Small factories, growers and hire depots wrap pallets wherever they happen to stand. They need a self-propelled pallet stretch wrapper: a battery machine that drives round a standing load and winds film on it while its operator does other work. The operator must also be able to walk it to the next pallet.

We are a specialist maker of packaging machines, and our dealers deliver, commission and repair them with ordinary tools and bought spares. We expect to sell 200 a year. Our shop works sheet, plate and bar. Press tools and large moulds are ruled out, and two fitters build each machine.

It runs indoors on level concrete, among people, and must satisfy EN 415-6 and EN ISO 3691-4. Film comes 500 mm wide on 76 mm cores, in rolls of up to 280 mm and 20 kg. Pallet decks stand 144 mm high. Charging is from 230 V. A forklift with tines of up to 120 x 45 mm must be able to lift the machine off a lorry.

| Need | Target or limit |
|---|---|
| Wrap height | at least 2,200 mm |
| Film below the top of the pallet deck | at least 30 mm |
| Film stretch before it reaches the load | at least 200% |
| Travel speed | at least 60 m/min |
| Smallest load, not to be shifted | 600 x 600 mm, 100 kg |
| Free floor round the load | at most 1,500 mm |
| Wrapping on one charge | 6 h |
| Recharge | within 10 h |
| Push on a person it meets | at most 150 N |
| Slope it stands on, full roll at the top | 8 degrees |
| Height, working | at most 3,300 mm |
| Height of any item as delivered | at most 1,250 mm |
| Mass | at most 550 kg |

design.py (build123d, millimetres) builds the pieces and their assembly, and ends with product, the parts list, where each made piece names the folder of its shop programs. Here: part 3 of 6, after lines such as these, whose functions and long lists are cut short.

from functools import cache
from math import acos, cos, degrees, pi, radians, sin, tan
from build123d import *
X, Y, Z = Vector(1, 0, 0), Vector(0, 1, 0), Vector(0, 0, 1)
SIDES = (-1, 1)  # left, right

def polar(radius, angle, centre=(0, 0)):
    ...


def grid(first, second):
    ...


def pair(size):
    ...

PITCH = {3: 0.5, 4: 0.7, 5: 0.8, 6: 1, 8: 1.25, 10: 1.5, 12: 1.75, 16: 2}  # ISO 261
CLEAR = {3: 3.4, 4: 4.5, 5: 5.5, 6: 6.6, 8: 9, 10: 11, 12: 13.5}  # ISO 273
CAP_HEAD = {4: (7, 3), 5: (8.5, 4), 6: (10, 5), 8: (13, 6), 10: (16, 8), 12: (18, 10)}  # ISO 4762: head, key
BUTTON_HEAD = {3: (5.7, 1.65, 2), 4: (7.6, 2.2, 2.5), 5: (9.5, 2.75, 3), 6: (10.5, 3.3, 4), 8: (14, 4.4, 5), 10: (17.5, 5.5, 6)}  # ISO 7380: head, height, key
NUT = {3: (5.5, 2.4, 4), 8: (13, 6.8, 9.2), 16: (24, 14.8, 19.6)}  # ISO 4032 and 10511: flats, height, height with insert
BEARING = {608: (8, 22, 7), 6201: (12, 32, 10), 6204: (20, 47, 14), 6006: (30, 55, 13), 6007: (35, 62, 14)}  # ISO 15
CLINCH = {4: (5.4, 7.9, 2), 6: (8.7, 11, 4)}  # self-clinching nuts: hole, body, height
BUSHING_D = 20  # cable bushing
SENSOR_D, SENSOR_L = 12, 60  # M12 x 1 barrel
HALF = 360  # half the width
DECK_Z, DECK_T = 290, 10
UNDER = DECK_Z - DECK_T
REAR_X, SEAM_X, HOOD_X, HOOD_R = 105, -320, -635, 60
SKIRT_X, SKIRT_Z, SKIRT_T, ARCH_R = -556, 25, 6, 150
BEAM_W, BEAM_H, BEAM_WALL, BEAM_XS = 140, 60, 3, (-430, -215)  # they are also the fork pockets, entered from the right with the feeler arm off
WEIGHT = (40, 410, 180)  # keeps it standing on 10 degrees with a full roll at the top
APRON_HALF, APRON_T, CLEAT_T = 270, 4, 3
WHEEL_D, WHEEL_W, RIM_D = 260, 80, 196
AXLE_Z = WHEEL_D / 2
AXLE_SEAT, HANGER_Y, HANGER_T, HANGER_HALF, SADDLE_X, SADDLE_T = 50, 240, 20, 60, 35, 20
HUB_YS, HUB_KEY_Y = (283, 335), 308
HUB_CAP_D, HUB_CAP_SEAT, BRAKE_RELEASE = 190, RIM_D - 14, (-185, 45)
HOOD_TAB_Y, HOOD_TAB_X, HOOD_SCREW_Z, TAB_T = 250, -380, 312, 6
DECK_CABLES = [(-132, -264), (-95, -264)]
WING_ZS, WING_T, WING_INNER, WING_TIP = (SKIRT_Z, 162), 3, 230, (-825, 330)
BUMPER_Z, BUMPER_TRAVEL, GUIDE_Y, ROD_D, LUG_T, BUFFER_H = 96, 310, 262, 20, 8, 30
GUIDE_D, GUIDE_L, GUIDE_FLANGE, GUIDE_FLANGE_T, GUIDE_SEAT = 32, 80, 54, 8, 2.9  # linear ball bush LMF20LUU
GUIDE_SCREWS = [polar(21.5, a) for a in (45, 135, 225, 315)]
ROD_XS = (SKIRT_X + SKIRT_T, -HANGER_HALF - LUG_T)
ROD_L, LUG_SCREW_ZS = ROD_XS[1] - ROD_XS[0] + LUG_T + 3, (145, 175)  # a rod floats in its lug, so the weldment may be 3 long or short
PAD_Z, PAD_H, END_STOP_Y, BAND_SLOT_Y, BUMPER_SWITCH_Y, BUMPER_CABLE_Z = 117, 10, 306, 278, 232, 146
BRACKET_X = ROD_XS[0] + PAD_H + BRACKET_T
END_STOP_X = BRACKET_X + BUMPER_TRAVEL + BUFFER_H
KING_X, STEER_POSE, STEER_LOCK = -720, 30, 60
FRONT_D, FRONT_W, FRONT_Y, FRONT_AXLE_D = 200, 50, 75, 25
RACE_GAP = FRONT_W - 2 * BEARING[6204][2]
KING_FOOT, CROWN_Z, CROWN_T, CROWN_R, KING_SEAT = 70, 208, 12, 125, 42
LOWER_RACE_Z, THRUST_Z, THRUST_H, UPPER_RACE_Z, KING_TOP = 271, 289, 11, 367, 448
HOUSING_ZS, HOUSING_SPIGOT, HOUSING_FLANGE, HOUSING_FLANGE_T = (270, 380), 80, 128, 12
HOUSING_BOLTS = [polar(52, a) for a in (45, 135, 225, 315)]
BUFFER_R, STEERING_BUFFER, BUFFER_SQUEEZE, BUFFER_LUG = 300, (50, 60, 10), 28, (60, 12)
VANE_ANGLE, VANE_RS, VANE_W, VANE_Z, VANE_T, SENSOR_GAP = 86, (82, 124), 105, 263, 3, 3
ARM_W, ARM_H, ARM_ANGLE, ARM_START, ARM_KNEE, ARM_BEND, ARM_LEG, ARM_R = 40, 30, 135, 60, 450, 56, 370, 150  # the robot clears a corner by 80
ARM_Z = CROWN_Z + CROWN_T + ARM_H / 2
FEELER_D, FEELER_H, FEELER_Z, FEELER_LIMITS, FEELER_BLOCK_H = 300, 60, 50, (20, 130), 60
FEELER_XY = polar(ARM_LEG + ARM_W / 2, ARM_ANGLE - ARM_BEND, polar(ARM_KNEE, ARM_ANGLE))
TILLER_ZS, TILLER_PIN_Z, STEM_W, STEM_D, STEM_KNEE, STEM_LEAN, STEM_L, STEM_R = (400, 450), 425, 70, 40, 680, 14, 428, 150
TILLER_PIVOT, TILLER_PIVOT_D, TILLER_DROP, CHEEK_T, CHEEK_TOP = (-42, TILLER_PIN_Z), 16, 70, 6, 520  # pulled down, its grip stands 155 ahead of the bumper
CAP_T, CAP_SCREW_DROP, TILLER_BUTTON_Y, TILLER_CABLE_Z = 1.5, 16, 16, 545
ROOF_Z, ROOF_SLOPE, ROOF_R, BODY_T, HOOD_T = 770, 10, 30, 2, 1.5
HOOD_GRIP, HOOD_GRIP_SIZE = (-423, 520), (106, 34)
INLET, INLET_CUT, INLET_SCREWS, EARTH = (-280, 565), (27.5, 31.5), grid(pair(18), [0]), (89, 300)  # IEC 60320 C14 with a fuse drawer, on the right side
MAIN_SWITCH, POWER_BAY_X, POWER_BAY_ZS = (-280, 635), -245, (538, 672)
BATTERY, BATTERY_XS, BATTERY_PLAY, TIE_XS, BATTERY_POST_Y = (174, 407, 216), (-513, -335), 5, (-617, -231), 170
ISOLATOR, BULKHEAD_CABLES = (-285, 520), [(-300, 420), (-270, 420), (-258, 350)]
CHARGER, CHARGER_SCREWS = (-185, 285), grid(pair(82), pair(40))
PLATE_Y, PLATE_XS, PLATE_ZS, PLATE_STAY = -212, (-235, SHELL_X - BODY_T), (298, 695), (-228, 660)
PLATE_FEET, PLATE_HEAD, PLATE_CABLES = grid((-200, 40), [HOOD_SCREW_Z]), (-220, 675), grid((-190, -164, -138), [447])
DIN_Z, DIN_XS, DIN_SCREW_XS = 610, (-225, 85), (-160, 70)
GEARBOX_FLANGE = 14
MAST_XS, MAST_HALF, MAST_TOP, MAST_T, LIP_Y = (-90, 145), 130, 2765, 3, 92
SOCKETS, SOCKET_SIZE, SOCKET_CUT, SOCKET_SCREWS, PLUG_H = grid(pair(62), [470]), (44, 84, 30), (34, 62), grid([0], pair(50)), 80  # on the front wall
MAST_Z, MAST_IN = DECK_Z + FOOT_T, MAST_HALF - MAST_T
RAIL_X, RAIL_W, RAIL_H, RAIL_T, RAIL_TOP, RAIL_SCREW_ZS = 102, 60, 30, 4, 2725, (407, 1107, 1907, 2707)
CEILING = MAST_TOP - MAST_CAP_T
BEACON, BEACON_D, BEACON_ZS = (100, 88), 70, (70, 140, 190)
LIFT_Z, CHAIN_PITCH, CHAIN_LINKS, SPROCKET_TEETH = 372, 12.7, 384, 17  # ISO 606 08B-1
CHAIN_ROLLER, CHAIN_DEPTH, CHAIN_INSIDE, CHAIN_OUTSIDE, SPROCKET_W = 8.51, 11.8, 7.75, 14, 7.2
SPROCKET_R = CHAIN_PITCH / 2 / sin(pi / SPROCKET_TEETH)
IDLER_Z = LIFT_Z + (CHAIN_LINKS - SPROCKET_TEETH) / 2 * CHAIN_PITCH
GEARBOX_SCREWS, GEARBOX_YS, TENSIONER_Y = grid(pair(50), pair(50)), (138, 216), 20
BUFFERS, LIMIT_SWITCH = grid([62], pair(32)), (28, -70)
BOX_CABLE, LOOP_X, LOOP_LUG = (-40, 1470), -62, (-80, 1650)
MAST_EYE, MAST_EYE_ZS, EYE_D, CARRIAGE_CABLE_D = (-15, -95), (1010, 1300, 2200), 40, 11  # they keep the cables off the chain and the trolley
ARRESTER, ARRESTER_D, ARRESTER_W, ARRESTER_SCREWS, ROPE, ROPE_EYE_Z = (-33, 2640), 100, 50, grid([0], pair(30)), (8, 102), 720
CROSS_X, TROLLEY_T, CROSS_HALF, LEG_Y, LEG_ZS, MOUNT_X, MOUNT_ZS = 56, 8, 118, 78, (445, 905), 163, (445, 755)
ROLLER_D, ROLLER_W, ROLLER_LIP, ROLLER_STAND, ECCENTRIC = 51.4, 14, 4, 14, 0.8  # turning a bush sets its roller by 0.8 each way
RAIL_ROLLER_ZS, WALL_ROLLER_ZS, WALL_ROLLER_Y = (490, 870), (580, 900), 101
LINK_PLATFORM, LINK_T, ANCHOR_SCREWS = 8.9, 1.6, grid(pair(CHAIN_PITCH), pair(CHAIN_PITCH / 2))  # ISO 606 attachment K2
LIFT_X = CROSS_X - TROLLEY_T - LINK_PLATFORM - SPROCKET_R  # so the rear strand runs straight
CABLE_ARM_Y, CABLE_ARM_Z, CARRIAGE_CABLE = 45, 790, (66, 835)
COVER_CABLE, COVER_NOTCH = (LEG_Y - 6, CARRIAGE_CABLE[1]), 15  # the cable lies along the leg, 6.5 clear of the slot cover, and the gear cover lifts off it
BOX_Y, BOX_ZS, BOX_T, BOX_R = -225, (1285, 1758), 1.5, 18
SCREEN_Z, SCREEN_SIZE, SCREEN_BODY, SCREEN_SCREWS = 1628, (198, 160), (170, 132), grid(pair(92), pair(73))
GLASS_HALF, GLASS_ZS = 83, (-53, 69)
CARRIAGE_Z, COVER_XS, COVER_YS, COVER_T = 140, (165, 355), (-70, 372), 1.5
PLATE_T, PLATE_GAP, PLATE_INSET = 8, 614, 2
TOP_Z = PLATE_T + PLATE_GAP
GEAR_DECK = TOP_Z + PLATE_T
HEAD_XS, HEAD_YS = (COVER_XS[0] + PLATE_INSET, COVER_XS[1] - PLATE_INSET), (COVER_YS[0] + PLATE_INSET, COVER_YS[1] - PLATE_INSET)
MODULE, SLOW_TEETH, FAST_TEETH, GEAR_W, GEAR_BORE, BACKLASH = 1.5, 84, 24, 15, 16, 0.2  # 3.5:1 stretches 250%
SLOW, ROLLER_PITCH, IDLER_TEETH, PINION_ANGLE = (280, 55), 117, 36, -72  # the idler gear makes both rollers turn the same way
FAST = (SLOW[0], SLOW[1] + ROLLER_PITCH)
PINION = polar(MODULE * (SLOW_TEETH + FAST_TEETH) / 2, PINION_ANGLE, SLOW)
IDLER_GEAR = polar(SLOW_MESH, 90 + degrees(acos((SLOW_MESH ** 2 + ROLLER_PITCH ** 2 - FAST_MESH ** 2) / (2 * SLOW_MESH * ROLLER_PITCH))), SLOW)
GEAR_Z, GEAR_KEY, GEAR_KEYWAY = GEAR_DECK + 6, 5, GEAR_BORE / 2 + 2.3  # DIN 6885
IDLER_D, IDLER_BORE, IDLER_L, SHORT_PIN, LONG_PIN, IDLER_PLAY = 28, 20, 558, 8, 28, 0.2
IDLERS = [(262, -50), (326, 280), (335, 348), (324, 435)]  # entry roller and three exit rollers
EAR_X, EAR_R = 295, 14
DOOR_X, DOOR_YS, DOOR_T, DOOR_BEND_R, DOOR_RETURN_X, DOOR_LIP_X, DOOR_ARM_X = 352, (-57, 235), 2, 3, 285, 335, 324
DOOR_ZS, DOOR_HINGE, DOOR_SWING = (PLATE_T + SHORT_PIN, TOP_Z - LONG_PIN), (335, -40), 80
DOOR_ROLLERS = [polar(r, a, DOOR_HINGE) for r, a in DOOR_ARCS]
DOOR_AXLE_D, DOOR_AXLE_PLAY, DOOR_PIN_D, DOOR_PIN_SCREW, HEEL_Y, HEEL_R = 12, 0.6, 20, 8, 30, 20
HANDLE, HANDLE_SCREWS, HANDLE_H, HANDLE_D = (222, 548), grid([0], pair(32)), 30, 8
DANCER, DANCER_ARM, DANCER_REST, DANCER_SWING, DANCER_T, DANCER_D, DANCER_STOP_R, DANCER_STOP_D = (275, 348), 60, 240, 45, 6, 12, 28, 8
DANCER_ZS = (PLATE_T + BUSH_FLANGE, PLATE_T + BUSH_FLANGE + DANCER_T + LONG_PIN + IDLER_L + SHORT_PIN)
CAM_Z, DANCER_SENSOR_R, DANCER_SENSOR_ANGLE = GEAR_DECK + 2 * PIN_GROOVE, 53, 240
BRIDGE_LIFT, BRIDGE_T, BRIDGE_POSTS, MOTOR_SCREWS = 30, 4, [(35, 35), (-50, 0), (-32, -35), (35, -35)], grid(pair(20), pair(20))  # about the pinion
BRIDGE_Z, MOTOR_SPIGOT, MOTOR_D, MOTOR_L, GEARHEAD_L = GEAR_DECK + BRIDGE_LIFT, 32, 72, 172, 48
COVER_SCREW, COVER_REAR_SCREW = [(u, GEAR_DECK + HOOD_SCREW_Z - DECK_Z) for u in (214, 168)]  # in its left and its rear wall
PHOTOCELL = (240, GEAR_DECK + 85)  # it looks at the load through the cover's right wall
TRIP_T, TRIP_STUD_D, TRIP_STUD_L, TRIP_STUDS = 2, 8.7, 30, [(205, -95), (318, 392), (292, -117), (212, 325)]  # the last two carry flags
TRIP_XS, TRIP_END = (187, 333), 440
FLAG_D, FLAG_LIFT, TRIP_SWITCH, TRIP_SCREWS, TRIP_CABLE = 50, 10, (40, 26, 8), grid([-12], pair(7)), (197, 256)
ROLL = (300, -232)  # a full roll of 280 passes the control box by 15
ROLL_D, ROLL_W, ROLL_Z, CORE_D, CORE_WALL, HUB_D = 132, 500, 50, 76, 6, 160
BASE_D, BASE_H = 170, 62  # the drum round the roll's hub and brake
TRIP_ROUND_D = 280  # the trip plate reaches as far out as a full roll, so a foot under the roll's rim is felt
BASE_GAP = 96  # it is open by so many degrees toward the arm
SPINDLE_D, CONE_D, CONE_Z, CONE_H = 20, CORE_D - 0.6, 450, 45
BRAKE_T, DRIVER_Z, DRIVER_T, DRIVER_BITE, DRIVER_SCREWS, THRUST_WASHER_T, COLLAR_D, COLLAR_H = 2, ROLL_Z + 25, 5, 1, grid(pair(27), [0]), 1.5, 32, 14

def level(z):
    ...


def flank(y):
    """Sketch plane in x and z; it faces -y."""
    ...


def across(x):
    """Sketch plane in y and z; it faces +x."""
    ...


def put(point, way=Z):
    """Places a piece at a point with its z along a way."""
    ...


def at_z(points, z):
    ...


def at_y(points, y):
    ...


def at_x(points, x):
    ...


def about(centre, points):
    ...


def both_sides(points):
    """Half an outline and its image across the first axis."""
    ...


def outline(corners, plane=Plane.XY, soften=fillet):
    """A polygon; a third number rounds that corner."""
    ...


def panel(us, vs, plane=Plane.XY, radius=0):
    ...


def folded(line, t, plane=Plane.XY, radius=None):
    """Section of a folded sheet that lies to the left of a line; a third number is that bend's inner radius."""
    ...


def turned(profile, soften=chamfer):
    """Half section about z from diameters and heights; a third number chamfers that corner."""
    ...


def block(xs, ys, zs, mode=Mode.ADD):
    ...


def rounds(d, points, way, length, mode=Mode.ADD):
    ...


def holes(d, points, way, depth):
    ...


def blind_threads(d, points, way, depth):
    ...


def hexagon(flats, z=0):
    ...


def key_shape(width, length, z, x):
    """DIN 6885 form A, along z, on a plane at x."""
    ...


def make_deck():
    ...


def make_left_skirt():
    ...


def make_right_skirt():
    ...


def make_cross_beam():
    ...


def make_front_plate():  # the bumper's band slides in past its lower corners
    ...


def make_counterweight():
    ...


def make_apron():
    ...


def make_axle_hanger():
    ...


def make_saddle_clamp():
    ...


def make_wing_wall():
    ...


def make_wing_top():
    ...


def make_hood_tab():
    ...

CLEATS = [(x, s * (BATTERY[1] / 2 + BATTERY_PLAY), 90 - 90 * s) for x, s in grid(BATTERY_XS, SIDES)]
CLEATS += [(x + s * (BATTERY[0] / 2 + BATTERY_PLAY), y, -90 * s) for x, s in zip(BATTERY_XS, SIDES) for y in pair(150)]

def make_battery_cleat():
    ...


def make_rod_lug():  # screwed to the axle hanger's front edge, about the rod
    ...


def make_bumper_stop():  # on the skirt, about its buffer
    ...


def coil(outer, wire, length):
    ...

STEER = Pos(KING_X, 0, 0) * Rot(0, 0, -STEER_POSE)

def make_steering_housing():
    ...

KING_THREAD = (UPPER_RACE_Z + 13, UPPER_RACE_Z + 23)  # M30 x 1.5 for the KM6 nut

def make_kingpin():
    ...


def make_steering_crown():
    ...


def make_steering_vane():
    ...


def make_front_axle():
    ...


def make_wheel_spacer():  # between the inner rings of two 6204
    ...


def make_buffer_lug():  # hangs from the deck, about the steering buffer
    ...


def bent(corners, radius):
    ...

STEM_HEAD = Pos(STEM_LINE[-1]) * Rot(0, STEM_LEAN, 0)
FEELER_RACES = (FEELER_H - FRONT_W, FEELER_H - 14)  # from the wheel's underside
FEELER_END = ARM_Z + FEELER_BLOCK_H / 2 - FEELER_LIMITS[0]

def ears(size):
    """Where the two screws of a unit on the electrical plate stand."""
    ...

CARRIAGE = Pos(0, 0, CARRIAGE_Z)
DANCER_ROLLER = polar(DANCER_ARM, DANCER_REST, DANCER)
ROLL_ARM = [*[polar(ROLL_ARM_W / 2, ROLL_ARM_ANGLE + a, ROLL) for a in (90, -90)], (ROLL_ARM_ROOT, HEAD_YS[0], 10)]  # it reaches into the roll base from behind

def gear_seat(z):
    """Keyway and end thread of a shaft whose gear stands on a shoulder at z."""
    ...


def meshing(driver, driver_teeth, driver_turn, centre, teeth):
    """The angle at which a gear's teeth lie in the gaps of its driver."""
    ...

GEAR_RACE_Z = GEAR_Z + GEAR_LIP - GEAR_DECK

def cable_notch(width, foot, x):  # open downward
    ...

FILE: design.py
@cache
def make_trip_plate():  # it hangs under the carriage, with no screw head below it, and its round end is the floor of the roll base
    (front, rear), (left, right), ear = TRIP_XS, HEAD_YS, EAR_X + 5
    with BuildPart() as part:
        corners = [(front, TRIP_STUDS[0][1] - 20, 20), *ROLL_ARM, (rear, left, 10), (rear, TRIP_END, 10), (ear, TRIP_END, 10), (ear, right, 10), (front, right, 3)]
        extrude(outline(corners), TRIP_T)
        rounds(TRIP_ROUND_D, at_z([ROLL], 0), Z, TRIP_T)
        holes(TRIP_STUD_D, at_z(TRIP_STUDS, 0), Z, TRIP_T)
    return part.part


@cache
def make_roll_base():  # it rises with the trip plate, clear of a full roll
    bore = BASE_D - 2 * COVER_T
    with BuildPart() as part:
        revolve(turned([(bore, 0), (BASE_D, 0), (BASE_D, BASE_H), (bore, BASE_H)]), Axis.Z, 360 - BASE_GAP)
    return part.part


@cache
def make_trip_flag():
    return coil(FLAG_D, (FLAG_D - CLEAR[6]) / 2, TRIP_T)


SPINDLE_CLIP = CONE_Z + CONE_H + 0.5


@cache
def make_film_spindle():
    with BuildPart() as part:
        revolve(turned([(0, 0), (SPINDLE_D, 0, 0.5), (SPINDLE_D, CONE_Z), (16, CONE_Z), (16, SPINDLE_CLIP), (12, SPINDLE_CLIP), (12, SPINDLE_CLIP + 1.5),
                        (16, SPINDLE_CLIP + 1.5), (16, SPINDLE_CLIP + 6, 1), (0, SPINDLE_CLIP + 6)]), Axis.Z)
        blind_threads(10, [(0, 0, 0)], Z, 20)
    return part.part


@cache
def make_roll_hub():
    bore = SPINDLE_D + 0.5
    with BuildPart() as part:
        revolve(turned([(bore, BRAKE_T, 0.5), (HUB_D, BRAKE_T, 1), (HUB_D, ROLL_Z, 2), (CONE_D, ROLL_Z), (CONE_D, DRIVER_Z, 2), (bore, DRIVER_Z)]), Axis.Z)
        blind_threads(5, at_z(DRIVER_SCREWS, DRIVER_Z), -Z, 14)
    return part.part


@cache
def make_core_driver():  # its four teeth score the card core, so the roll turns the hub
    with BuildPart() as part:
        with BuildSketch():
            Circle(CONE_D / 2 - 2)
            RegularPolygon(CORE_D / 2 + DRIVER_BITE, 4)
        extrude(amount=DRIVER_T)
        holes(SPINDLE_D + 1.5, [(0, 0, 0)], Z, DRIVER_T)
        holes(CLEAR[5], at_z(DRIVER_SCREWS, 0), Z, DRIVER_T)
    return part.part


BRAKE_SPRING, BRAKE_SPRING_Z = (32, 3, 40), DRIVER_Z + DRIVER_T + THRUST_WASHER_T  # it presses the hub on the friction washer for 40 N of back tension
COLLAR_Z = BRAKE_SPRING_Z + BRAKE_SPRING[2]


@cache
def make_roll_brake_spring():
    return coil(*BRAKE_SPRING)


@cache
def make_roll_cone():
    with BuildPart() as part:
        revolve(turned([(16.5, 0, 0.5), (CONE_D, 0, 2), (CONE_D, 20), (50, CONE_H), (16.5, CONE_H)]), Axis.Z)
    return part.part


# ---- Bought parts: fasteners and bearings
@cache
def cap_screw(d, length):
    head, key = CAP_HEAD[d]
    with BuildPart() as part:
        revolve(turned([(0, -length), (d, -length, 0.5), (d, 0), (head, 0), (head, d, d / 10), (0, d)]), Axis.Z)
        extrude(hexagon(key, d), -0.55 * d, mode=Mode.SUBTRACT)
    return part.part


@cache
def button_screw(d, length):
    head, height, key = BUTTON_HEAD[d]
    with BuildPart() as part:
        revolve(turned([(0, -length), (d, -length, 0.4), (d, 0), (head, 0), (head, 0.15 * height), (0.85 * head, 0.55 * height), (0.52 * head, height), (0, height)]), Axis.Z)
        extrude(hexagon(key, height), -0.6 * height, mode=Mode.SUBTRACT)
    return part.part


@cache
def set_screw(d, length):
    with BuildPart() as part:
        revolve(turned([(0, -length), (d, -length, 0.6), (d, 0), (0, 0)]), Axis.Z)
        extrude(hexagon(d / 2), -0.4 * length, mode=Mode.SUBTRACT)
    return part.part


@cache
def dog_screw():  # ISO 4028 M6x16
    with BuildPart() as part:
        revolve(turned([(0, -16), (4, -16, 0.3), (4, -13), (6, -13, 0.6), (6, 0), (0, 0)]), Axis.Z)
        extrude(hexagon(3), -3.5, mode=Mode.SUBTRACT)
    return part.part


@cache
def nut(d, lock=False):
    flats, height, whole = NUT[d]
    with BuildPart() as part:
        extrude(hexagon(flats), height)
        if lock:
            rounds(0.94 * flats, [(0, 0, height)], Z, whole - height)
        holes(d, [(0, 0, 0)], Z, whole)
    return part.part


@cache
def ring_nut(d, outside, height):
    with BuildPart() as part:
        extrude(hexagon(outside), height)
        holes(d, [(0, 0, 0)], Z, height)
    return part.part


def weld_nut():  # DIN 929 M12
    return ring_nut(12, 19, 10)


@cache
def bearing_nut():  # DIN 981 KM6
    with BuildPart() as part:
        revolve(turned([(30, 0), (38, 0), (45, 2), (45, 7), (30, 7)]), Axis.Z)
        with PolarLocations(22.5, 4):
            Box(4, 5, 14, mode=Mode.SUBTRACT)
    return part.part


@cache
def washer(bore, outside, thickness):
    return coil(outside, (outside - bore) / 2, thickness)


@cache
def dowel(d, length):
    with BuildPart() as part:
        revolve(turned([(0, 0), (d, 0, d / 10), (d, length, d / 10), (0, length)]), Axis.Z)
    return part.part


@cache
def threaded_rod(length):
    with BuildPart() as part:
        rounds(8, [(0, 0, 0)], -Z, length)
    return part.part


@cache
def e_clip():  # DIN 6799
    groove, outside, thickness = 12, 23, 1.3
    with BuildPart() as part:
        rounds(outside, [(0, 0, 0)], Z, thickness)
        holes(groove, [(0, 0, 0)], Z, thickness)
        block((0, outside), pair(0.44 * groove), (0, thickness), Mode.SUBTRACT)
    return part.part


@cache
def parallel_key(width, height, length):
    with BuildPart() as part:
        extrude(key_shape(width, length, 0, 0), height)
    return part.part


@cache
def clinch_nut(d):
    hole, body, height = CLINCH[d]
    with BuildPart() as part:
        revolve(turned([(d, -0.9), (hole, -0.9), (hole, 0), (body, 0), (body, height), (d, height)]), Axis.Z)
    return part.part


@cache
def hex_spacer(length, stud):
    with BuildPart() as part:
        extrude(hexagon(10), length)
        rounds(6, [(0, 0, 0)], -Z, stud)
        holes(6, [(0, 0, length)], -Z, 14)
    return part.part


@cache
def inner_ring(number):
    bore, outside, width = BEARING[number]
    with BuildPart() as part:
        land = bore + 0.32 * (outside - bore)
        revolve(turned([(bore, 0, 0.4), (land, 0), (land, width), (bore, width, 0.4)]), Axis.Z)
    return part.part


@cache
def outer_ring(number):  # with the balls and seals
    bore, outside, width = BEARING[number]
    with BuildPart() as part:
        land = bore + 0.32 * (outside - bore) + 0.6
        revolve(turned([(land, 0), (outside, 0, 0.4), (outside, width, 0.4), (land, width)]), Axis.Z)
    return part.part


@cache
def flanged_bush(bore, outside, length, flange, thickness):
    with BuildPart() as part:
        revolve(turned([(bore, -length), (outside, -length, 0.4), (outside, 0), (flange, 0), (flange, thickness), (bore, thickness)]), Axis.Z)
    return part.part


def grommet(bore, hole=BUSHING_D):
    return flanged_bush(bore, hole * 1.03, 10, hole + 4, 2)


@cache
def buffer(d=30, height=BUFFER_H, stud=8):
    with BuildPart() as part:
        revolve(turned([(0, -stud), (stud, -stud), (stud, 0), (d, 0), (d, height, d / 10), (0, height)]), Axis.Z)
    return part.part


@cache
def linear_shaft():
    with BuildPart() as part:
        revolve(turned([(0, 0), (ROD_D - 0.04, 0, 1), (ROD_D - 0.04, ROD_L, 1), (0, ROD_L)]), Axis.Z)
        blind_threads(8, [(0, 0, 0)], Z, 16)
    return part.part


@cache
def ball_bush():
    with BuildPart() as part:
        revolve(turned([(ROD_D, 0), (GUIDE_FLANGE, 0, 0.5), (GUIDE_FLANGE, GUIDE_FLANGE_T, 0.5), (GUIDE_D, GUIDE_FLANGE_T), (GUIDE_D, GUIDE_L, 0.5), (ROD_D, GUIDE_L)]), Axis.Z)
        holes(CLEAR[5], at_z(GUIDE_SCREWS, 0), Z, GUIDE_FLANGE_T)
        holes(9, at_z(GUIDE_SCREWS, GUIDE_SEAT), Z, GUIDE_FLANGE_T - GUIDE_SEAT)
    return part.part


@cache
def blanking_plug(hole):
    with BuildPart() as part:
        revolve(turned([(0, -MAST_T), (hole * 1.03, -MAST_T, 0.4), (hole * 1.03, 0), (hole + 4, 0), (hole + 4, 1.5, 1), (0, 1.5)]), Axis.Z)
    return part.part


@cache
def edge_trim():  # lines the gear cover's notch
    foot, x, lip = GEAR_DECK + 2, COVER_XS[0], 1.2
    with BuildPart() as part:
        extrude(cable_notch(COVER_NOTCH + 8, foot, x - lip), COVER_T + 2 * lip)
        extrude(cable_notch(COVER_NOTCH + 10, foot, x + 0.1), COVER_T - 0.2, mode=Mode.SUBTRACT)
        extrude(cable_notch(COVER_NOTCH, foot, x), COVER_T)
        extrude(cable_notch(CARRIAGE_CABLE_D + 0.5, foot, x - lip), COVER_T + 2 * lip, mode=Mode.SUBTRACT)
    return part.part


@cache
def set_collar():  # DIN 705 A
    with BuildPart() as part:
        add(coil(COLLAR_D, (COLLAR_D - SPINDLE_D) / 2, COLLAR_H))
        holes(6, [(0, 0, COLLAR_H / 2)], X, COLLAR_D / 2)
    return part.part


@cache
def film_core():
    with BuildPart() as part:
        add(coil(CORE_D + 2 * CORE_WALL, CORE_WALL, ROLL_W + 5))
        with BuildSketch():  # scored by the driver's teeth
            RegularPolygon(CORE_D / 2 + DRIVER_BITE, 4)
        extrude(amount=DRIVER_Z + DRIVER_T + 1 - ROLL_Z, mode=Mode.SUBTRACT)
    return part.part


@cache
def bow_handle():
    feet = at_z(HANDLE_SCREWS, 0)
    path = bent([feet[0], *at_z(HANDLE_SCREWS, HANDLE_H), feet[1]], 12)
    with BuildPart() as part:
        with BuildSketch():
            with Locations(feet[0]):
                Circle(HANDLE_D / 2)
        sweep(path=path)
        holes(4, feet, Z, 10)
    return part.part


@cache
def fall_arrester():
    with BuildPart() as part:
        revolve(turned([(0, 0), (ARRESTER_D, 0, 2), (ARRESTER_D, ARRESTER_W, 6), (0, ARRESTER_W)]), Axis.Z)
        holes(8, at_z(ARRESTER_SCREWS, 0), Z, 15)
    return part.part


@cache
def knob():
    with BuildPart() as part:
        revolve(turned([(6, 0), (14, 0), (14, 5), (24, 9), (24, 16, 3), (0, 16), (0, 11), (6, 11)]), Axis.Z)
    return part.part


# ---- Bought parts: wheels and drives
AXLE_MOTOR = (-95, 5)  # x and z from the axle


@cache
def transaxle():
    with BuildPart() as part:
        rounds(44, [(0, -272, 0)], Y, 544)
        for y in pair(HANGER_Y):
            block(pair(AXLE_SEAT / 2), (y - 18, y + 18), pair(AXLE_SEAT / 2))
        rounds(90, [(0, -70, 0)], Y, 160)
        with BuildSketch(flank(55)):
            Circle(82)
            with Locations(AXLE_MOTOR):
                Circle(58)
            make_hull()
        extrude(amount=95)
        rounds(104, at_y([AXLE_MOTOR], -40), -Y, 130)
        rounds(102, at_y([AXLE_MOTOR], -170), -Y, 45)  # brake
        y, z = BRAKE_RELEASE[0], BRAKE_RELEASE[1] - AXLE_Z  # its hand release: lever, pull rod and knob
        block((AXLE_MOTOR[0] - 6, AXLE_MOTOR[0] + 6), (y - 5, y + 5), (z - 6, 0))
        rounds(8, [(AXLE_MOTOR[0], y, z)], X, REAR_X + 4 - AXLE_MOTOR[0])
        rounds(22, [(REAR_X + 4, y, z)], X, 14)
        block((-112, -78), (-150, -110), (50, 68))  # terminal box
        for side in SIDES:
            holes(25.2, [(0, side * 272, 0)], -side * Y, 212)
    return part.part


@cache
def half_shaft():
    with BuildPart() as part:
        revolve(turned([(0, 60.2), (25, 60.2), (25, HUB_YS[0]), (20, HUB_YS[0]), (20, HUB_YS[1] - 2), (16, HUB_YS[1] - 2), (16, HALF - 1, 1), (0, HALF - 1)]), Axis.Z)
        extrude(key_shape(6, 40, HUB_KEY_Y, 6.5), 6, mode=Mode.SUBTRACT)
    return part.part

@cache
def drive_rim():
    (inner, outer), face = HUB_YS, HALF - 4
    with BuildPart() as part:
        revolve(turned([(20, inner), (50, inner), (50, outer - 8), (60, outer - 8), (100, face - 14), (RIM_D - 14, face - 14), (RIM_D - 14, HALF - WHEEL_W + 4), (RIM_D, HALF - WHEEL_W + 4),
                        (RIM_D, face), (HUB_CAP_SEAT, face), (HUB_CAP_SEAT, face - 6), (96, face - 6), (56, outer), (20, outer)]), Axis.Z)
        block((0, 12.8), pair(3), HUB_YS, Mode.SUBTRACT)
    return part.part


@cache
def hub_cap():
    face, skirt_d = HALF - 4, HUB_CAP_SEAT + 0.08
    with BuildPart() as part:
        revolve(turned([(0, HALF), (skirt_d - 4, HALF), (skirt_d - 4, face - 5), (skirt_d, face - 5, 0.8), (skirt_d, face), (HUB_CAP_D, face), (HUB_CAP_D, HALF + 2, 2), (0, HALF + 2)]), Axis.Z)
    return part.part


@cache
def tyre(outside, inside, width, shoulder):
    with BuildPart() as part:
        revolve(turned([(inside, -width / 2), (outside, -width / 2, shoulder), (outside, width / 2, shoulder), (inside, width / 2)], fillet), Axis.Z)
    return part.part


@cache
def front_rim():
    end = FRONT_W / 2
    with BuildPart() as part:
        revolve(turned(both_sides([(40, end - 14), (46.985, end - 14), (46.985, end), (62, end), (66, 5), (156, 5), (160, end), (170, end)])), Axis.Z)
        holes(30, at_z([polar(55, 60 * k) for k in range(6)], -end), Z, FRONT_W)
    return part.part


@cache
def feeler_rim():
    low, high, rim = FEELER_RACES[0] + 14, FEELER_RACES[1], FEELER_D - 30
    with BuildPart() as part:
        revolve(turned([(46.94, 0), (66, 0), (70, 26), (rim - 16, 26), (rim - 12, 0), (rim, 0), (rim, FEELER_H), (rim - 12, FEELER_H), (rim - 16, 34), (70, 34), (66, FEELER_H),
                        (46.94, FEELER_H), (46.94, high), (40, high), (40, low), (46.94, low)]), Axis.Z)
    return part.part


@cache
def lift_gearmotor():  # about its output axis
    near, far = GEARBOX_YS
    middle = (near + far) / 2
    with BuildPart() as part:
        extrude(panel(pair(60), pair(60), flank(MAST_HALF), 8), -GEARBOX_FLANGE)
        extrude(panel((-71, 50), pair(42), flank(far - 3), 12), far - 3 - near)
        rounds(60, [(0, far - 3, 0)], Y, 2)
        rounds(70, [(-40, middle + 6, 42)], Z, 22)
        rounds(88, [(-40, middle + 6, 64)], Z, 165)
        rounds(76, [(-40, middle + 6, 229)], Z, 45)  # brake and encoder
        holes(30.4, [(0, MAST_HALF, 0)], Y, far - MAST_HALF)
        holes(8, at_y(GEARBOX_SCREWS, MAST_HALF), Y, GEARBOX_FLANGE)
    return part.part


@cache
def hollow_shaft():
    with BuildPart() as part:
        revolve(turned([(18, GEARBOX_YS[0]), (30, GEARBOX_YS[0]), (30, GEARBOX_YS[1]), (18, GEARBOX_YS[1])]), Axis.Z)
        block((0, 11.8), pair(3), GEARBOX_YS, Mode.SUBTRACT)
    return part.part


def sprocket_teeth():
    with BuildSketch() as sketch:
        Circle(37)
        with PolarLocations(SPROCKET_R, SPROCKET_TEETH):
            Circle(CHAIN_ROLLER / 2 + 0.03, mode=Mode.SUBTRACT)
            Polygon((-2, -3.7), (5, -7.6), (5, 7.6), (-2, 3.7), align=None, mode=Mode.SUBTRACT)
    return sketch.sketch


@cache
def drive_sprocket():
    with BuildPart() as part:
        extrude(sprocket_teeth(), SPROCKET_W / 2, both=True)
        rounds(50, [(0, 0, 0)], Z, 24)
        holes(25, [(0, 0, -SPROCKET_W)], Z, 40)
        block((0, 15.8), pair(4), (-SPROCKET_W, 24), Mode.SUBTRACT)
        holes(6, [(0, 0, 16)], -X, 25)
    return part.part


@cache
def idler_sprocket():
    with BuildPart() as part:
        extrude(sprocket_teeth(), SPROCKET_W / 2, both=True)
        rounds(46, [(0, 0, -5.5)], Z, 11)
        holes(23.4, [(0, 0, -5.5)], Z, 11)
    return part.part


@cache
def lift_chain():
    span, step = IDLER_Z - LIFT_Z, 360 / SPROCKET_TEETH
    run = (CHAIN_LINKS - SPROCKET_TEETH + 1) // 2
    rollers = [p for k in range(run) for p in ((SPROCKET_R, k * CHAIN_PITCH), (-SPROCKET_R, span - k * CHAIN_PITCH))]
    rollers += [p for k in range(SPROCKET_TEETH // 2) for p in (polar(SPROCKET_R, (k + 0.5) * step, (0, span)), polar(SPROCKET_R, 180 + (k + 0.5) * step))]
    with BuildPart() as part:
        with BuildSketch(flank(-CHAIN_INSIDE / 2), flank(CHAIN_OUTSIDE / 2)):
            with Locations((0, span / 2)):
                SlotCenterToCenter(span, 2 * SPROCKET_R + CHAIN_DEPTH, rotation=90)
                SlotCenterToCenter(span, 2 * SPROCKET_R - CHAIN_DEPTH, rotation=90, mode=Mode.SUBTRACT)
        extrude(amount=(CHAIN_OUTSIDE - CHAIN_INSIDE) / 2)
        rounds(CHAIN_ROLLER, at_y(rollers, -CHAIN_INSIDE / 2), Y, CHAIN_INSIDE)
    return part.part


@cache
def attachment_plate():
    side = CHAIN_OUTSIDE / 2
    with BuildPart() as part:
        extrude(folded([(-CHAIN_DEPTH / 2, side), (LINK_PLATFORM, side), (LINK_PLATFORM, 19)], LINK_T, radius=0.4), 11.6, both=True)
        rounds(4.45, at_y(grid([0], pair(CHAIN_PITCH / 2)), side), Y, LINK_T + 0.5)
        holes(4.3, at_x(ANCHOR_SCREWS, LINK_PLATFORM), -X, LINK_T)
    return part.part


@cache
def film_gearmotor():  # it stands upright on the bridge and reaches up into the turret
    can = MOTOR_D - 2
    with BuildPart() as part:
        revolve(turned([(0, -3), (MOTOR_SPIGOT, -3), (MOTOR_SPIGOT, 0), (MOTOR_D, 0, 1), (MOTOR_D, GEARHEAD_L), (can, GEARHEAD_L), (can, MOTOR_L, 3), (0, MOTOR_L)]), Axis.Z)
        holes(20.4, [(0, 0, -3)], Z, GEARHEAD_L)
        holes(5, at_z(MOTOR_SCREWS, 0), Z, 12)
    return part.part


PINION_SEAT = BRIDGE_Z + BRIDGE_T - GEAR_Z - GEAR_W


@cache
def film_motor_shaft():
    end = PINION_SEAT + GEAR_W - 0.5
    with BuildPart() as part:
        revolve(turned([(0, 3.2 - GEARHEAD_L), (20, 3.2 - GEARHEAD_L), (20, PINION_SEAT), (GEAR_BORE, PINION_SEAT), (GEAR_BORE, end, 0.5), (0, end)]), Axis.Z)
        gear_seat(PINION_SEAT)
    return part.part


# ---- Bought parts: electrics
@cache
def battery():
    width, length, height = BATTERY
    with BuildPart() as part:
        extrude(panel(pair(width / 2 - 2), pair(length / 2 - 2), radius=6), height - 25)
        extrude(panel(pair(width / 2), pair(length / 2), level(height - 25), 6), 25)
        rounds(18, at_z(grid([0], pair(BATTERY_POST_Y)), height), Z, 12)
    return part.part


@cache
def eared_unit(size):
    """A cased unit on a base with two screw ears."""
    width, length, height = size
    with BuildPart() as part:
        block(pair(width / 2), pair(length / 2), (0, 3))
        extrude(panel(pair(width / 2 - 12), pair(length / 2 - 10), level(3), 3), height - 3)
        block(pair(width / 2 - 14), pair(length / 2), (3, 20))  # terminals
        holes(CLEAR[4], at_z(ears(size), 0), Z, 3)
    return part.part


@cache
def din_rail():  # EN 60715, 35 x 7.5
    with BuildPart() as part:
        half = [(12.5, 1), (12.5, 7.5), (17.5, 7.5), (17.5, 6.5), (13.5, 6.5), (13.5, 0)]
        extrude(outline(half + [(-y, z) for y, z in reversed(half)], across(DIN_XS[0])), DIN_XS[1] - DIN_XS[0])
        holes(CLEAR[4], at_z(grid(DIN_SCREW_XS, [0]), 0), Z, 1)
    return part.part


@cache
def rail_unit(width, depth):
    """A unit that clips on the DIN rail, with a row of terminals above and below."""
    with BuildPart() as part:
        block(pair(width / 2), pair(45), (4, depth - 20))
        block(pair(width / 2), pair(28), (4, depth))
        half = [(17.6, 4), (16.7, 5.7), (16.7, 6.5), (17.55, 6.5), (17.55, 7.5)]  # two catches with a lead-in
        extrude(outline(half + [(-y, z) for y, z in reversed(half)], across(0)), width / 2, both=True, mode=Mode.SUBTRACT)
        for side in SIDES:
            block(pair(width / 2), (side * 19, side * 21), (4, 22), Mode.SUBTRACT)
            block(pair(width / 2), (side * 16.5, side * 17.55), (7.5, 22), Mode.SUBTRACT)
    return part.part


@cache
def charger():
    with BuildPart() as part:
        block(pair(90), pair(55), (0, 3))
        block(pair(72), pair(55), (3, 70))
        for y in range(-45, 46, 15):
            block(pair(72), (y - 4, y + 4), (58, 70), Mode.SUBTRACT)
        holes(CLEAR[6], at_z(CHARGER_SCREWS, 0), Z, 3)
    return part.part


@cache
def mains_inlet():
    with BuildPart() as part:
        extrude(panel(pair(22), pair(17), radius=5), 3)
        block(pair(INLET_CUT[0] / 2 - 0.25), pair(INLET_CUT[1] / 2 - 0.25), (-22, 0))
        block(pair(12), (-2, 14), (-13, 3), Mode.SUBTRACT)
        block(pair(11), (-14, -5), (2, 3), Mode.SUBTRACT)  # fuse drawer
        holes(CLEAR[3], at_z(INLET_SCREWS, 0), Z, 3)
    return part.part


@cache
def mast_socket():
    width, length, height = SOCKET_SIZE
    with BuildPart() as part:
        extrude(panel(pair(width / 2), pair(SOCKET_SCREWS[1][1] + 8), radius=4), 4)
        extrude(panel(pair(width / 2), pair(length / 2), radius=4), height)
        holes(CLEAR[4], at_z(SOCKET_SCREWS, 0), Z, 4)
    return part.part


@cache
def mast_plug():
    with BuildPart() as part:
        extrude(panel(pair(SOCKET_SIZE[0] / 2), pair(SOCKET_SIZE[1] / 2), radius=4), PLUG_H)
        fillet(part.edges().group_by(Axis.Z)[-1], 3)
    return part.part


@cache
def ring_terminal():
    with BuildPart() as part:
        rounds(11, [(0, 0, 0)], Z, 0.8)
        block((-10, 0), pair(2), (0, 0.8))
        rounds(4.5, [(-9, 0, 2.25)], -X, 8)
        holes(6.5, [(0, 0, 0)], Z, 0.8)
    return part.part


@cache
def potted_block(size, screws):
    with BuildPart() as part:
        extrude(panel(pair(size[0] / 2), pair(size[1] / 2), radius=3), size[2])
        holes(CLEAR[4], at_z(screws, 0), Z, size[2])
    return part.part


@cache
def sensor(reach):
    """M12 barrel whose face stands `reach` beyond its lock nut."""
    with BuildPart() as part:
        rounds(SENSOR_D, [(0, 0, -reach)], Z, SENSOR_L)
        extrude(hexagon(17), 4)
    return part.part


@cache
def panel_device(d, bezel, rise, depth, cap=0):
    """A button, lock, gauge or sensor with a threaded barrel behind its bezel."""
    with BuildPart() as part:
        front = [(bezel, rise, 1), (0.75 * bezel, rise), (0.75 * bezel, rise + cap, cap / 3), (0, rise + cap)] if cap else [(bezel, rise, 1), (0, rise)]
        revolve(turned([(0, -depth), (d, -depth), (d, 0), (bezel, 0), *front]), Axis.Z)
    return part.part


@cache
def key_switch():
    with BuildPart() as part:
        revolve(turned([(0, -18), (22, -18), (22, 0), (29, 0), (29, 12, 2), (0, 12)]), Axis.Z)
        extrude(panel(pair(11), (11, 36), across(-1), 5), 2)
    return part.part


@cache
def main_switch():
    with BuildPart() as part:
        revolve(turned([(0, -45), (48, -45, 3), (48, 0), (22, 0), (22, 12), (0, 12)]), Axis.Z)
        extrude(panel(pair(10), (11, 30), across(-3), 4), 6)
    return part.part


@cache
def contact_block():
    with BuildPart() as part:
        block(pair(7), pair(8), (-40, -18))
    return part.part


@cache
def stop_button():
    with BuildPart() as part:
        revolve(turned([(0, -40), (22, -40), (22, 0), (29, 0), (29, 12), (22, 12), (22, 20), (40, 20), (40, 32, 5), (0, 32)]), Axis.Z)
    return part.part


@cache
def lock_tongue():
    with BuildPart() as part:
        extrude(hexagon(22), 6)
        block((-36, 0), pair(8), (BODY_T, BODY_T + 2))
        holes(19, [(0, 0, 0)], Z, 6)
    return part.part


@cache
def touch_panel():  # its screws go into brass inserts
    with BuildPart() as part:
        extrude(panel(pair(SCREEN_SIZE[0] / 2), pair(SCREEN_SIZE[1] / 2), radius=5), 8)
        block(pair(SCREEN_BODY[0] / 2), pair(SCREEN_BODY[1] / 2), (-34, 0))
        block(pair(GLASS_HALF + 1.5), (GLASS_ZS[0] - 1.5, GLASS_ZS[1] + 1.5), (5, 8), Mode.SUBTRACT)
        holes(4, at_z(SCREEN_SCREWS, 0), Z, 5.5)
    return part.part


@cache
def touch_glass():
    with BuildPart() as part:
        block(pair(GLASS_HALF), GLASS_ZS, (6, 7.5))
    return part.part


@cache
def glass_bed():
    with BuildPart() as part:
        block(pair(GLASS_HALF), GLASS_ZS, (5, 6))
        block(pair(GLASS_HALF - 6), (GLASS_ZS[0] + 6, GLASS_ZS[1] - 6), (5, 6), Mode.SUBTRACT)
    return part.part


@cache
def beacon_base():
    with BuildPart() as part:
        revolve(turned([(8, -10), (16, -10), (16, 0), (56, 0), (56, 30), (BEACON_D, 38), (BEACON_D, BEACON_ZS[0]), (0, BEACON_ZS[0]), (0, 10), (8, 10)]), Axis.Z)
    return part.part


@cache
def beacon_tier(low, high):
    with BuildPart() as part:
        revolve(turned([(0, low), (BEACON_D, low, 1), (BEACON_D, high, 2), (0, high)]), Axis.Z)
    return part.part


@cache
def flush_pull():
    width, height = HOOD_GRIP_SIZE
    with BuildPart() as part:
        extrude(panel(pair(width / 2 + 4), pair(height / 2 + 4), radius=4), 2)
        block(pair(width / 2 - 0.1), pair(height / 2 - 0.1), (-22, 0))
        barb = [(height / 2 + 0.5, -HOOD_T), (height / 2 - 0.1, -6)]
        extrude(outline(barb + [(-y, z) for y, z in reversed(barb)], across(0)), 15, both=True)
        block(pair(width / 2 - 2), pair(height / 2 - 2), (-20, 2), Mode.SUBTRACT)
    return part.part

# ---- Places that several pieces share
FLIPS = (Rot(180, 0, 0), Rot(0, 0, 0))  # a right-hand piece turned over serves on the left
REAR_HUBS = [put((0, 0, AXLE_Z), s * Y) for s in SIDES]
FRONT_HUBS = [STEER * put((0, s * FRONT_Y, FRONT_D / 2), s * Y) for s in SIDES]
RODS = [put((BRACKET_X, s * GUIDE_Y, BUMPER_Z), X) for s in SIDES]
TILLER_AXIS = STEER * put(*at_y([TILLER_PIVOT], 0), -Y)
FEELER = STEER * Pos(*FEELER_XY, FEELER_Z)
AXLE_ENDS = [*[hub * Pos(0, 0, FRONT_W / 2) for hub in FRONT_HUBS], FEELER * put((0, 0, FEELER_RACES[0]), -Z), FEELER * Pos(0, 0, FEELER_END)]
FEELER_BLOCK = STEER * Pos(*FEELER_XY, ARM_Z) * Rot(0, 0, ARM_ANGLE - ARM_BEND)
TILLER_HEAD = STEER * STEM_HEAD
LIFT_SHAFT, IDLER_AXLE = put((LIFT_X, 0, LIFT_Z), Y), put((LIFT_X, 0, IDLER_Z), Y)
MAST_ENDS = [Pos(0, 0, MAST_Z), Pos(0, 0, CEILING)]
LIMIT_SEATS = [end * Pos(LIMIT_SWITCH) * flip for end, flip in zip(MAST_ENDS, FLIPS[::-1])]
ROLLER_SCREWS = [Plane((RAIL_X, y, z), Z, Y * y).location for y, z in grid(pair(LEG_Y + TROLLEY_T), RAIL_ROLLER_ZS)]
ROLLER_SCREWS += [Plane((CROSS_X, y, z), Z, -X).location for y, z in grid(pair(WALL_ROLLER_Y), WALL_ROLLER_ZS)]
ROLLER_SEATS = [screw * Pos(-ECCENTRIC, 0, 0) for screw in ROLLER_SCREWS]
PLATE, BOX_FACE = flank(PLATE_Y).location, flank(BOX_Y).location
BEHIND = Pos(0, 0, -BOX_T) * Rot(180, 0, 0)  # a nut behind a 1.5 mm panel
GEAR_FLOOR = CARRIAGE * Pos(0, 0, GEAR_DECK)
CUPS = [CARRIAGE * Pos(*p, PLATE_T) for p in (SLOW, FAST)] + [CARRIAGE * Pos(*p, TOP_Z) * Rot(0, 180, 0) for p in (SLOW, FAST)]
IDLER_TURN = meshing(SLOW, SLOW_TEETH, 0, IDLER_GEAR, IDLER_TEETH)
FAST_TURN = meshing(IDLER_GEAR, IDLER_TEETH, IDLER_TURN, FAST, FAST_TEETH)
MOTOR_SHAFT = CARRIAGE * Pos(*PINION, BRIDGE_Z + BRIDGE_T) * Rot(0, 0, meshing(SLOW, SLOW_TEETH, 0, PINION, FAST_TEETH)) * Rot(180, 0, 0)
GEAR_RACE = GEAR_FLOOR * Pos(*IDLER_GEAR, GEAR_RACE_Z)
GEAR_SEATS = [CARRIAGE * Pos(*SLOW, GEAR_Z), CARRIAGE * Pos(*FAST, GEAR_Z) * Rot(0, 0, FAST_TURN), MOTOR_SHAFT * Pos(0, 0, PINION_SEAT)]
IDLER_FEET = [CARRIAGE * Pos(p) for p in at_z(IDLERS, PLATE_T + LONG_PIN) + at_z(DOOR_ROLLERS, DOOR_ZS[0] + DOOR_T + SHORT_PIN - DOOR_AXLE_PLAY / 2) + at_z([DANCER_ROLLER], DANCER_ZS[0] + DANCER_T + LONG_PIN)]
IDLER_RACES = [foot * Pos(0, 0, z) for foot in IDLER_FEET for z in (IDLER_PLAY, IDLER_L - 7 - IDLER_PLAY)]
DANCER_SENSOR = GEAR_FLOOR * Pos(polar(DANCER_SENSOR_R, DANCER_SENSOR_ANGLE, DANCER)) * Rot(0, 0, DANCER_SENSOR_ANGLE - 180)
EYE = CARRIAGE * put(*at_y([PHOTOCELL], COVER_YS[1]), Y)
SPINDLE = CARRIAGE * Pos(*ROLL, PLATE_T)
INLET_SEAT, MAIN_SWITCH_SEAT = [put(p, Y) for p in at_y([INLET, MAIN_SWITCH], HALF - BODY_T)]
CORNER_REACH = DECK_Z - VANE_Z - SENSOR_GAP
BUFFER_SEAT = Pos(KING_X, 0, ARM_Z) * Rot(0, 0, ARM_ANGLE - STEER_LOCK) * Pos(BUFFER_R, BUFFER_SQUEEZE - STEERING_BUFFER[1] - ARM_W / 2)
SOCKET_SEATS = [put(p, -X) for p in at_x(SOCKETS, MAST_XS[0])]
COVER_SEATS = [CARRIAGE * put(*at_y([COVER_SCREW], COVER_YS[0]), -Y), CARRIAGE * put(*at_x([COVER_REAR_SCREW], COVER_XS[1]), X)]
HEAD_FLOOR = CARRIAGE * Pos(0, 0, PLATE_T)


def below(foot, distance):
    return foot * Pos(0, 0, -distance)


def above(foot, distance):
    return foot * put((0, 0, IDLER_L + distance), -Z)


BUSHINGS = [Pos(*DECK_CABLES[0], DECK_Z), put(*at_y([BOX_CABLE], -MAST_HALF), -Y), *[put(p, -X) for p in at_x(BULKHEAD_CABLES, SEAM_X)],
            *[PLATE * Pos(p) for p in PLATE_CABLES], *[put((SKIRT_X, y, BUMPER_CABLE_Z), -X) for y in pair(BUMPER_SWITCH_Y)]]
SMALL_GRIPS = [Pos(*DECK_CABLES[1], DECK_Z), STEER * put((0, -STEM_W / 2, TILLER_CABLE_Z), -Y), GEAR_FLOOR * Pos(TRIP_CABLE)]
GRIPS = [Pos(LOOP_X, LOOP_LUG[0], LOOP_LUG[1] + TAB_T), Pos(LOOP_X, CABLE_ARM_Y, CABLE_ARM_Z + TAB_T), put((CROSS_X, *CARRIAGE_CABLE), -X)]
EARTH_STUD = Pos(*EARTH, DECK_Z + BODY_T)

# ---- Words for the parts list
STEEL, SHEET, ALUMINIUM = "mild steel S235", "steel DC01", "aluminium 6061-T6"
BLACK, RED, GREY, ZINC = "#333436 paint", "#e5321f paint", "#626066 paint", "zinc steel"
TRANSAXLE = "transaxle: DC motor 24 V 400 W with 32:1 gearbox and differential, 38 N m at 86 rpm, spring brake 10 N m with hand release, two-track Hall encoder"
LIFT_DRIVE = "DC motor 24 V 350 W with 80:1 worm gearbox, 60 N m at 23 rpm, spring brake 2 N m, two-track Hall encoder"
FILM_DRIVE = "DC motor 24 V 200 W 3000 rpm with 7.5:1 planetary gearbox, Hall encoder"
DRIVE_WHEEL, FRONT_WHEEL, FEELER_WHEEL = "solid rubber drive wheel 260x80, keyed bore 20", "polyurethane wheel 200x50, bore 47", "nylon wheel with rubber tread 300x60, bore 47"
SIGNAL_TOWER, TOUCH_PANEL = "signal tower 70 mm, red LED and horn, 24 V 3 W", "touch panel 7 inch, 24 V 7 W"
PROXIMITY, FILM = "inductive proximity switch M12, 24 V, 6 mm quasi-flush", "stretch film roll 500 mm, 23 um, on a 76 mm core"
SAFETY_SWITCH = "inductive safety switch M12, 24 V, two monitored outputs"
MAST_CONNECTOR = "heavy-duty connector with locking lever, keyed, 24 V, 2 contacts of 40 A and 42 of 10 A"
KEYED_SWITCH = "key switch 22 mm with contact block, 24 V 6 A"
IDLER_SPROCKET = "idler sprocket 08B-1, 17 teeth, with sealed ball bearing, bore 15"


def tapped(d, start, end):
    return {"male": False, "d": d, "pitch": PITCH[d], "from": start, "to": end}


def thread(male, d, start, end, pitch=None):
    return {"male": male, "d": d, "pitch": pitch or PITCH[d], "from": (0, 0, start), "to": (0, 0, end)}


def barrel(reach):
    return thread(True, SENSOR_D, 0, -reach, 1)


def spacer_threads(length, stud):
    return thread(True, 6, 0, -stud), thread(False, 6, length, length - 14)


BUTTON_THREAD = thread(True, 22, -16, 0, 1.5)


def made(folder, material, finish, *threads):
    return {"folder": folder, "material": material, "finish": finish, **({"threads": threads} if threads else {})}


def bought(name, finish, material, grams, *threads, **more):
    return {"bought": name, "finish": finish, "material": material, "grams": grams, **({"threads": threads} if threads else {}), **more}


def copies(name, last, first=1):
    return [f"{name}-{k}" for k in range(first, last + 1)]


def joined(kind, piece, *others):
    return [[piece, other, kind] for other in others]


def paired(kind, firsts, seconds):
    return [[a, b, kind] for a, b in zip(firsts, seconds)]


def step(way, travel, *names):
    return {"put": list(names), "from": tuple(way), "travel": travel}


def group(name, *steps):
    return {"group": name, "steps": list(steps)}


def first(*names):
    return {"put": list(names)}


def axis_of(place):
    return Plane(place).z_dir


def spins(name, on, place, **more):
    return {"name": name, "type": "hinge", "on": on, "moves": name, "at": tuple(place.position), "axis": tuple(axis_of(place)), **more}


def slides(name, on, moves, place, way, travel, **more):
    return {"name": name, "type": "slide", "on": on, "moves": moves, "at": tuple(place.position), "axis": tuple(way), "range": travel, **more}


GUIDE_NAMES = [f"guide roller {k}" for k in range(1, 9)]
IDLER_NAMES = ["entry roller", "first exit roller", "second exit roller", "third exit roller", "door roller 1", "door roller 2", "door roller 3", "dancer roller"]
IDLER_HOSTS = ["carriage"] * 4 + ["door"] * 3 + ["dancer"]


if __name__ == "__main__":
    assembly = Compound(children=[
        Pos(0, 0, UNDER) * make_deck(),  # Deck-1
        Pos(0, SKIRT_T / 2 - HALF, 0) * make_left_skirt(),  # Left skirt-1
        Pos(0, HALF - SKIRT_T / 2, 0) * make_right_skirt(),  # Right skirt-1
        *[Pos(x, 0, UNDER - BEAM_H / 2) * make_cross_beam() for x in BEAM_XS],  # Cross beam
        Pos(SKIRT_X, 0, 0) * make_front_plate(),  # Front plate-1
        Pos(SKIRT_X + SKIRT_T + WEIGHT[0] / 2, 0, SKIRT_Z + 10 + WEIGHT[2] / 2) * make_counterweight(),  # Counterweight-1
        Pos(REAR_X - APRON_T, 0, 0) * make_apron(),  # Apron-1
        *[Pos(0, y, AXLE_Z) * make_axle_hanger() for y in pair(HANGER_Y)],  # Axle hanger
        *[Pos(0, 0, sum(WING_ZS) / 2) * flip * make_wing_wall() for flip in FLIPS],  # Wing wall
        *[Pos(0, 0, WING_ZS[1] + WING_T / 2) * flip * make_wing_top() for flip in FLIPS],  # Wing top
        *[Pos(ROD_XS[1] + LUG_T / 2, s * GUIDE_Y, BUMPER_Z) * Rot(0, 0, 90 - 90 * s) * make_rod_lug() for s in SIDES],  # Rod lug
        *[put((ROD_XS[1], y, z), -X) * cap_screw(8, 20) for y, z in grid(pair(HANGER_Y), LUG_SCREW_ZS)],  # Rod lug screw with thread lock
        *[Pos(END_STOP_X, s * END_STOP_Y, BUMPER_Z) * flip * make_bumper_stop() for s, flip in zip(SIDES, FLIPS)],  # Bumper stop
        *[place * make_hood_tab() for place in [put((HOOD_X + HOOD_T, y, HOOD_SCREW_Z), X) for y in pair(HOOD_TAB_Y)] + [put((HOOD_TAB_X, y + TAB_T / 2, HOOD_SCREW_Z), -Y) for y in pair(HALF - 5)]],  # Hood tab
        *[put(p, -Y) * make_hood_tab() for p in at_y(PLATE_FEET, PLATE_Y + BODY_T + TAB_T)],  # Plate tab
        BUFFER_SEAT * make_buffer_lug(),  # Buffer lug-1
        BUFFER_SEAT * put((0, 0, 0), Y) * buffer(*STEERING_BUFFER),  # Steering buffer-1
        *[Pos(x, y, DECK_Z) * Rot(0, 0, turn) * make_battery_cleat() for x, y, turn in CLEATS],  # Battery cleat
        Pos(0, 0, AXLE_Z) * transaxle(),  # Drive axle-1
        *[hub * half_shaft() for hub in REAR_HUBS],  # Half shaft
        *[Pos(0, y, AXLE_Z - AXLE_SEAT / 2 - SADDLE_T) * make_saddle_clamp() for y in pair(HANGER_Y)],  # Saddle clamp
        *[put((x, y, AXLE_Z - AXLE_SEAT / 2 - SADDLE_T), -Z) * cap_screw(10, 40) for y, x in grid(pair(HANGER_Y), pair(SADDLE_X))],  # Saddle screw with thread lock
        *[hub * Pos(6.5, 0, HUB_KEY_Y) * parallel_key(6, 6, 40) for hub in REAR_HUBS],  # Wheel key
        *[hub * drive_rim() for hub in REAR_HUBS],  # Drive wheel
        *[hub * Pos(0, 0, HALF - WHEEL_W / 2) * tyre(WHEEL_D, RIM_D, WHEEL_W, 12) for hub in REAR_HUBS],  # Drive tyre
        *[hub * Pos(0, 0, HUB_YS[1]) * washer(17, 30, 3) for hub in REAR_HUBS],  # Wheel washer
        *[hub * Pos(0, 0, HUB_YS[1] + 3) * nut(16, True) for hub in REAR_HUBS],  # Wheel nut
        *[hub * hub_cap() for hub in REAR_HUBS],  # Hub cap
        Pos(KING_X, 0, 0) * make_steering_housing(),  # Steering housing-1
        *[Pos(p) * cap_screw(8, 20) for p in at_z(about((KING_X, 0), HOUSING_BOLTS), DECK_Z + HOUSING_FLANGE_T)],  # Housing screw
        STEER * make_kingpin(),  # Kingpin-1
        STEER * Pos(0, 0, CROWN_Z) * make_steering_crown(),  # Steering crown-1
        STEER * Rot(0, 0, VANE_ANGLE) * make_steering_vane(),  # Steering vane-1
        STEER * Pos(0, 0, LOWER_RACE_Z) * inner_ring(6007),  # Lower kingpin bearing inner ring-1
        STEER * Pos(0, 0, LOWER_RACE_Z) * outer_ring(6007),  # Lower kingpin bearing outer ring-1
        STEER * Pos(0, 0, THRUST_Z) * washer(30, 47, THRUST_H - 3.5),  # Thrust bearing shaft ring-1
        STEER * Pos(0, 0, THRUST_Z + THRUST_H - 3.5) * washer(32, 47, 3.5),  # Thrust bearing housing ring-1
        STEER * Pos(0, 0, UPPER_RACE_Z) * inner_ring(6006),  # Upper kingpin bearing inner ring-1
        STEER * Pos(0, 0, UPPER_RACE_Z) * outer_ring(6006),  # Upper kingpin bearing outer ring-1
        STEER * Pos(0, 0, KING_THREAD[0]) * bearing_nut(),  # Kingpin nut-1
        STEER * put((0, 0, FRONT_D / 2), Y) * make_front_axle(),  # Front axle-1
        STEER * put((0, 0, (FRONT_D - FRONT_AXLE_D + 0.04) / 2 - 16), -Z) * set_screw(10, 16),  # Front axle set screw with thread lock-1
        *[hub * front_rim() for hub in FRONT_HUBS],  # Front wheel
        *[hub * tyre(FRONT_D, 170, FRONT_W, 5) for hub in FRONT_HUBS],  # Front tyre
        *[hub * Pos(0, 0, z) * inner_ring(6204) for hub in FRONT_HUBS for z in (-FRONT_W / 2, FRONT_W / 2 - 14)],  # Front bearing inner ring
        *[hub * Pos(0, 0, z) * outer_ring(6204) for hub in FRONT_HUBS for z in (-FRONT_W / 2, FRONT_W / 2 - 14)],  # Front bearing outer ring
        *[place * make_wheel_spacer() for place in [*[hub * Pos(0, 0, -RACE_GAP / 2) for hub in FRONT_HUBS], FEELER * Pos(0, 0, FEELER_RACES[1] - RACE_GAP)]],  # Wheel spacer
        *[end * washer(8.4, 24, 2) for end in AXLE_ENDS],  # Axle washer

        *[end * Pos(0, 0, 2) * button_screw(8, 16) for end in AXLE_ENDS],  # Axle screw with thread lock
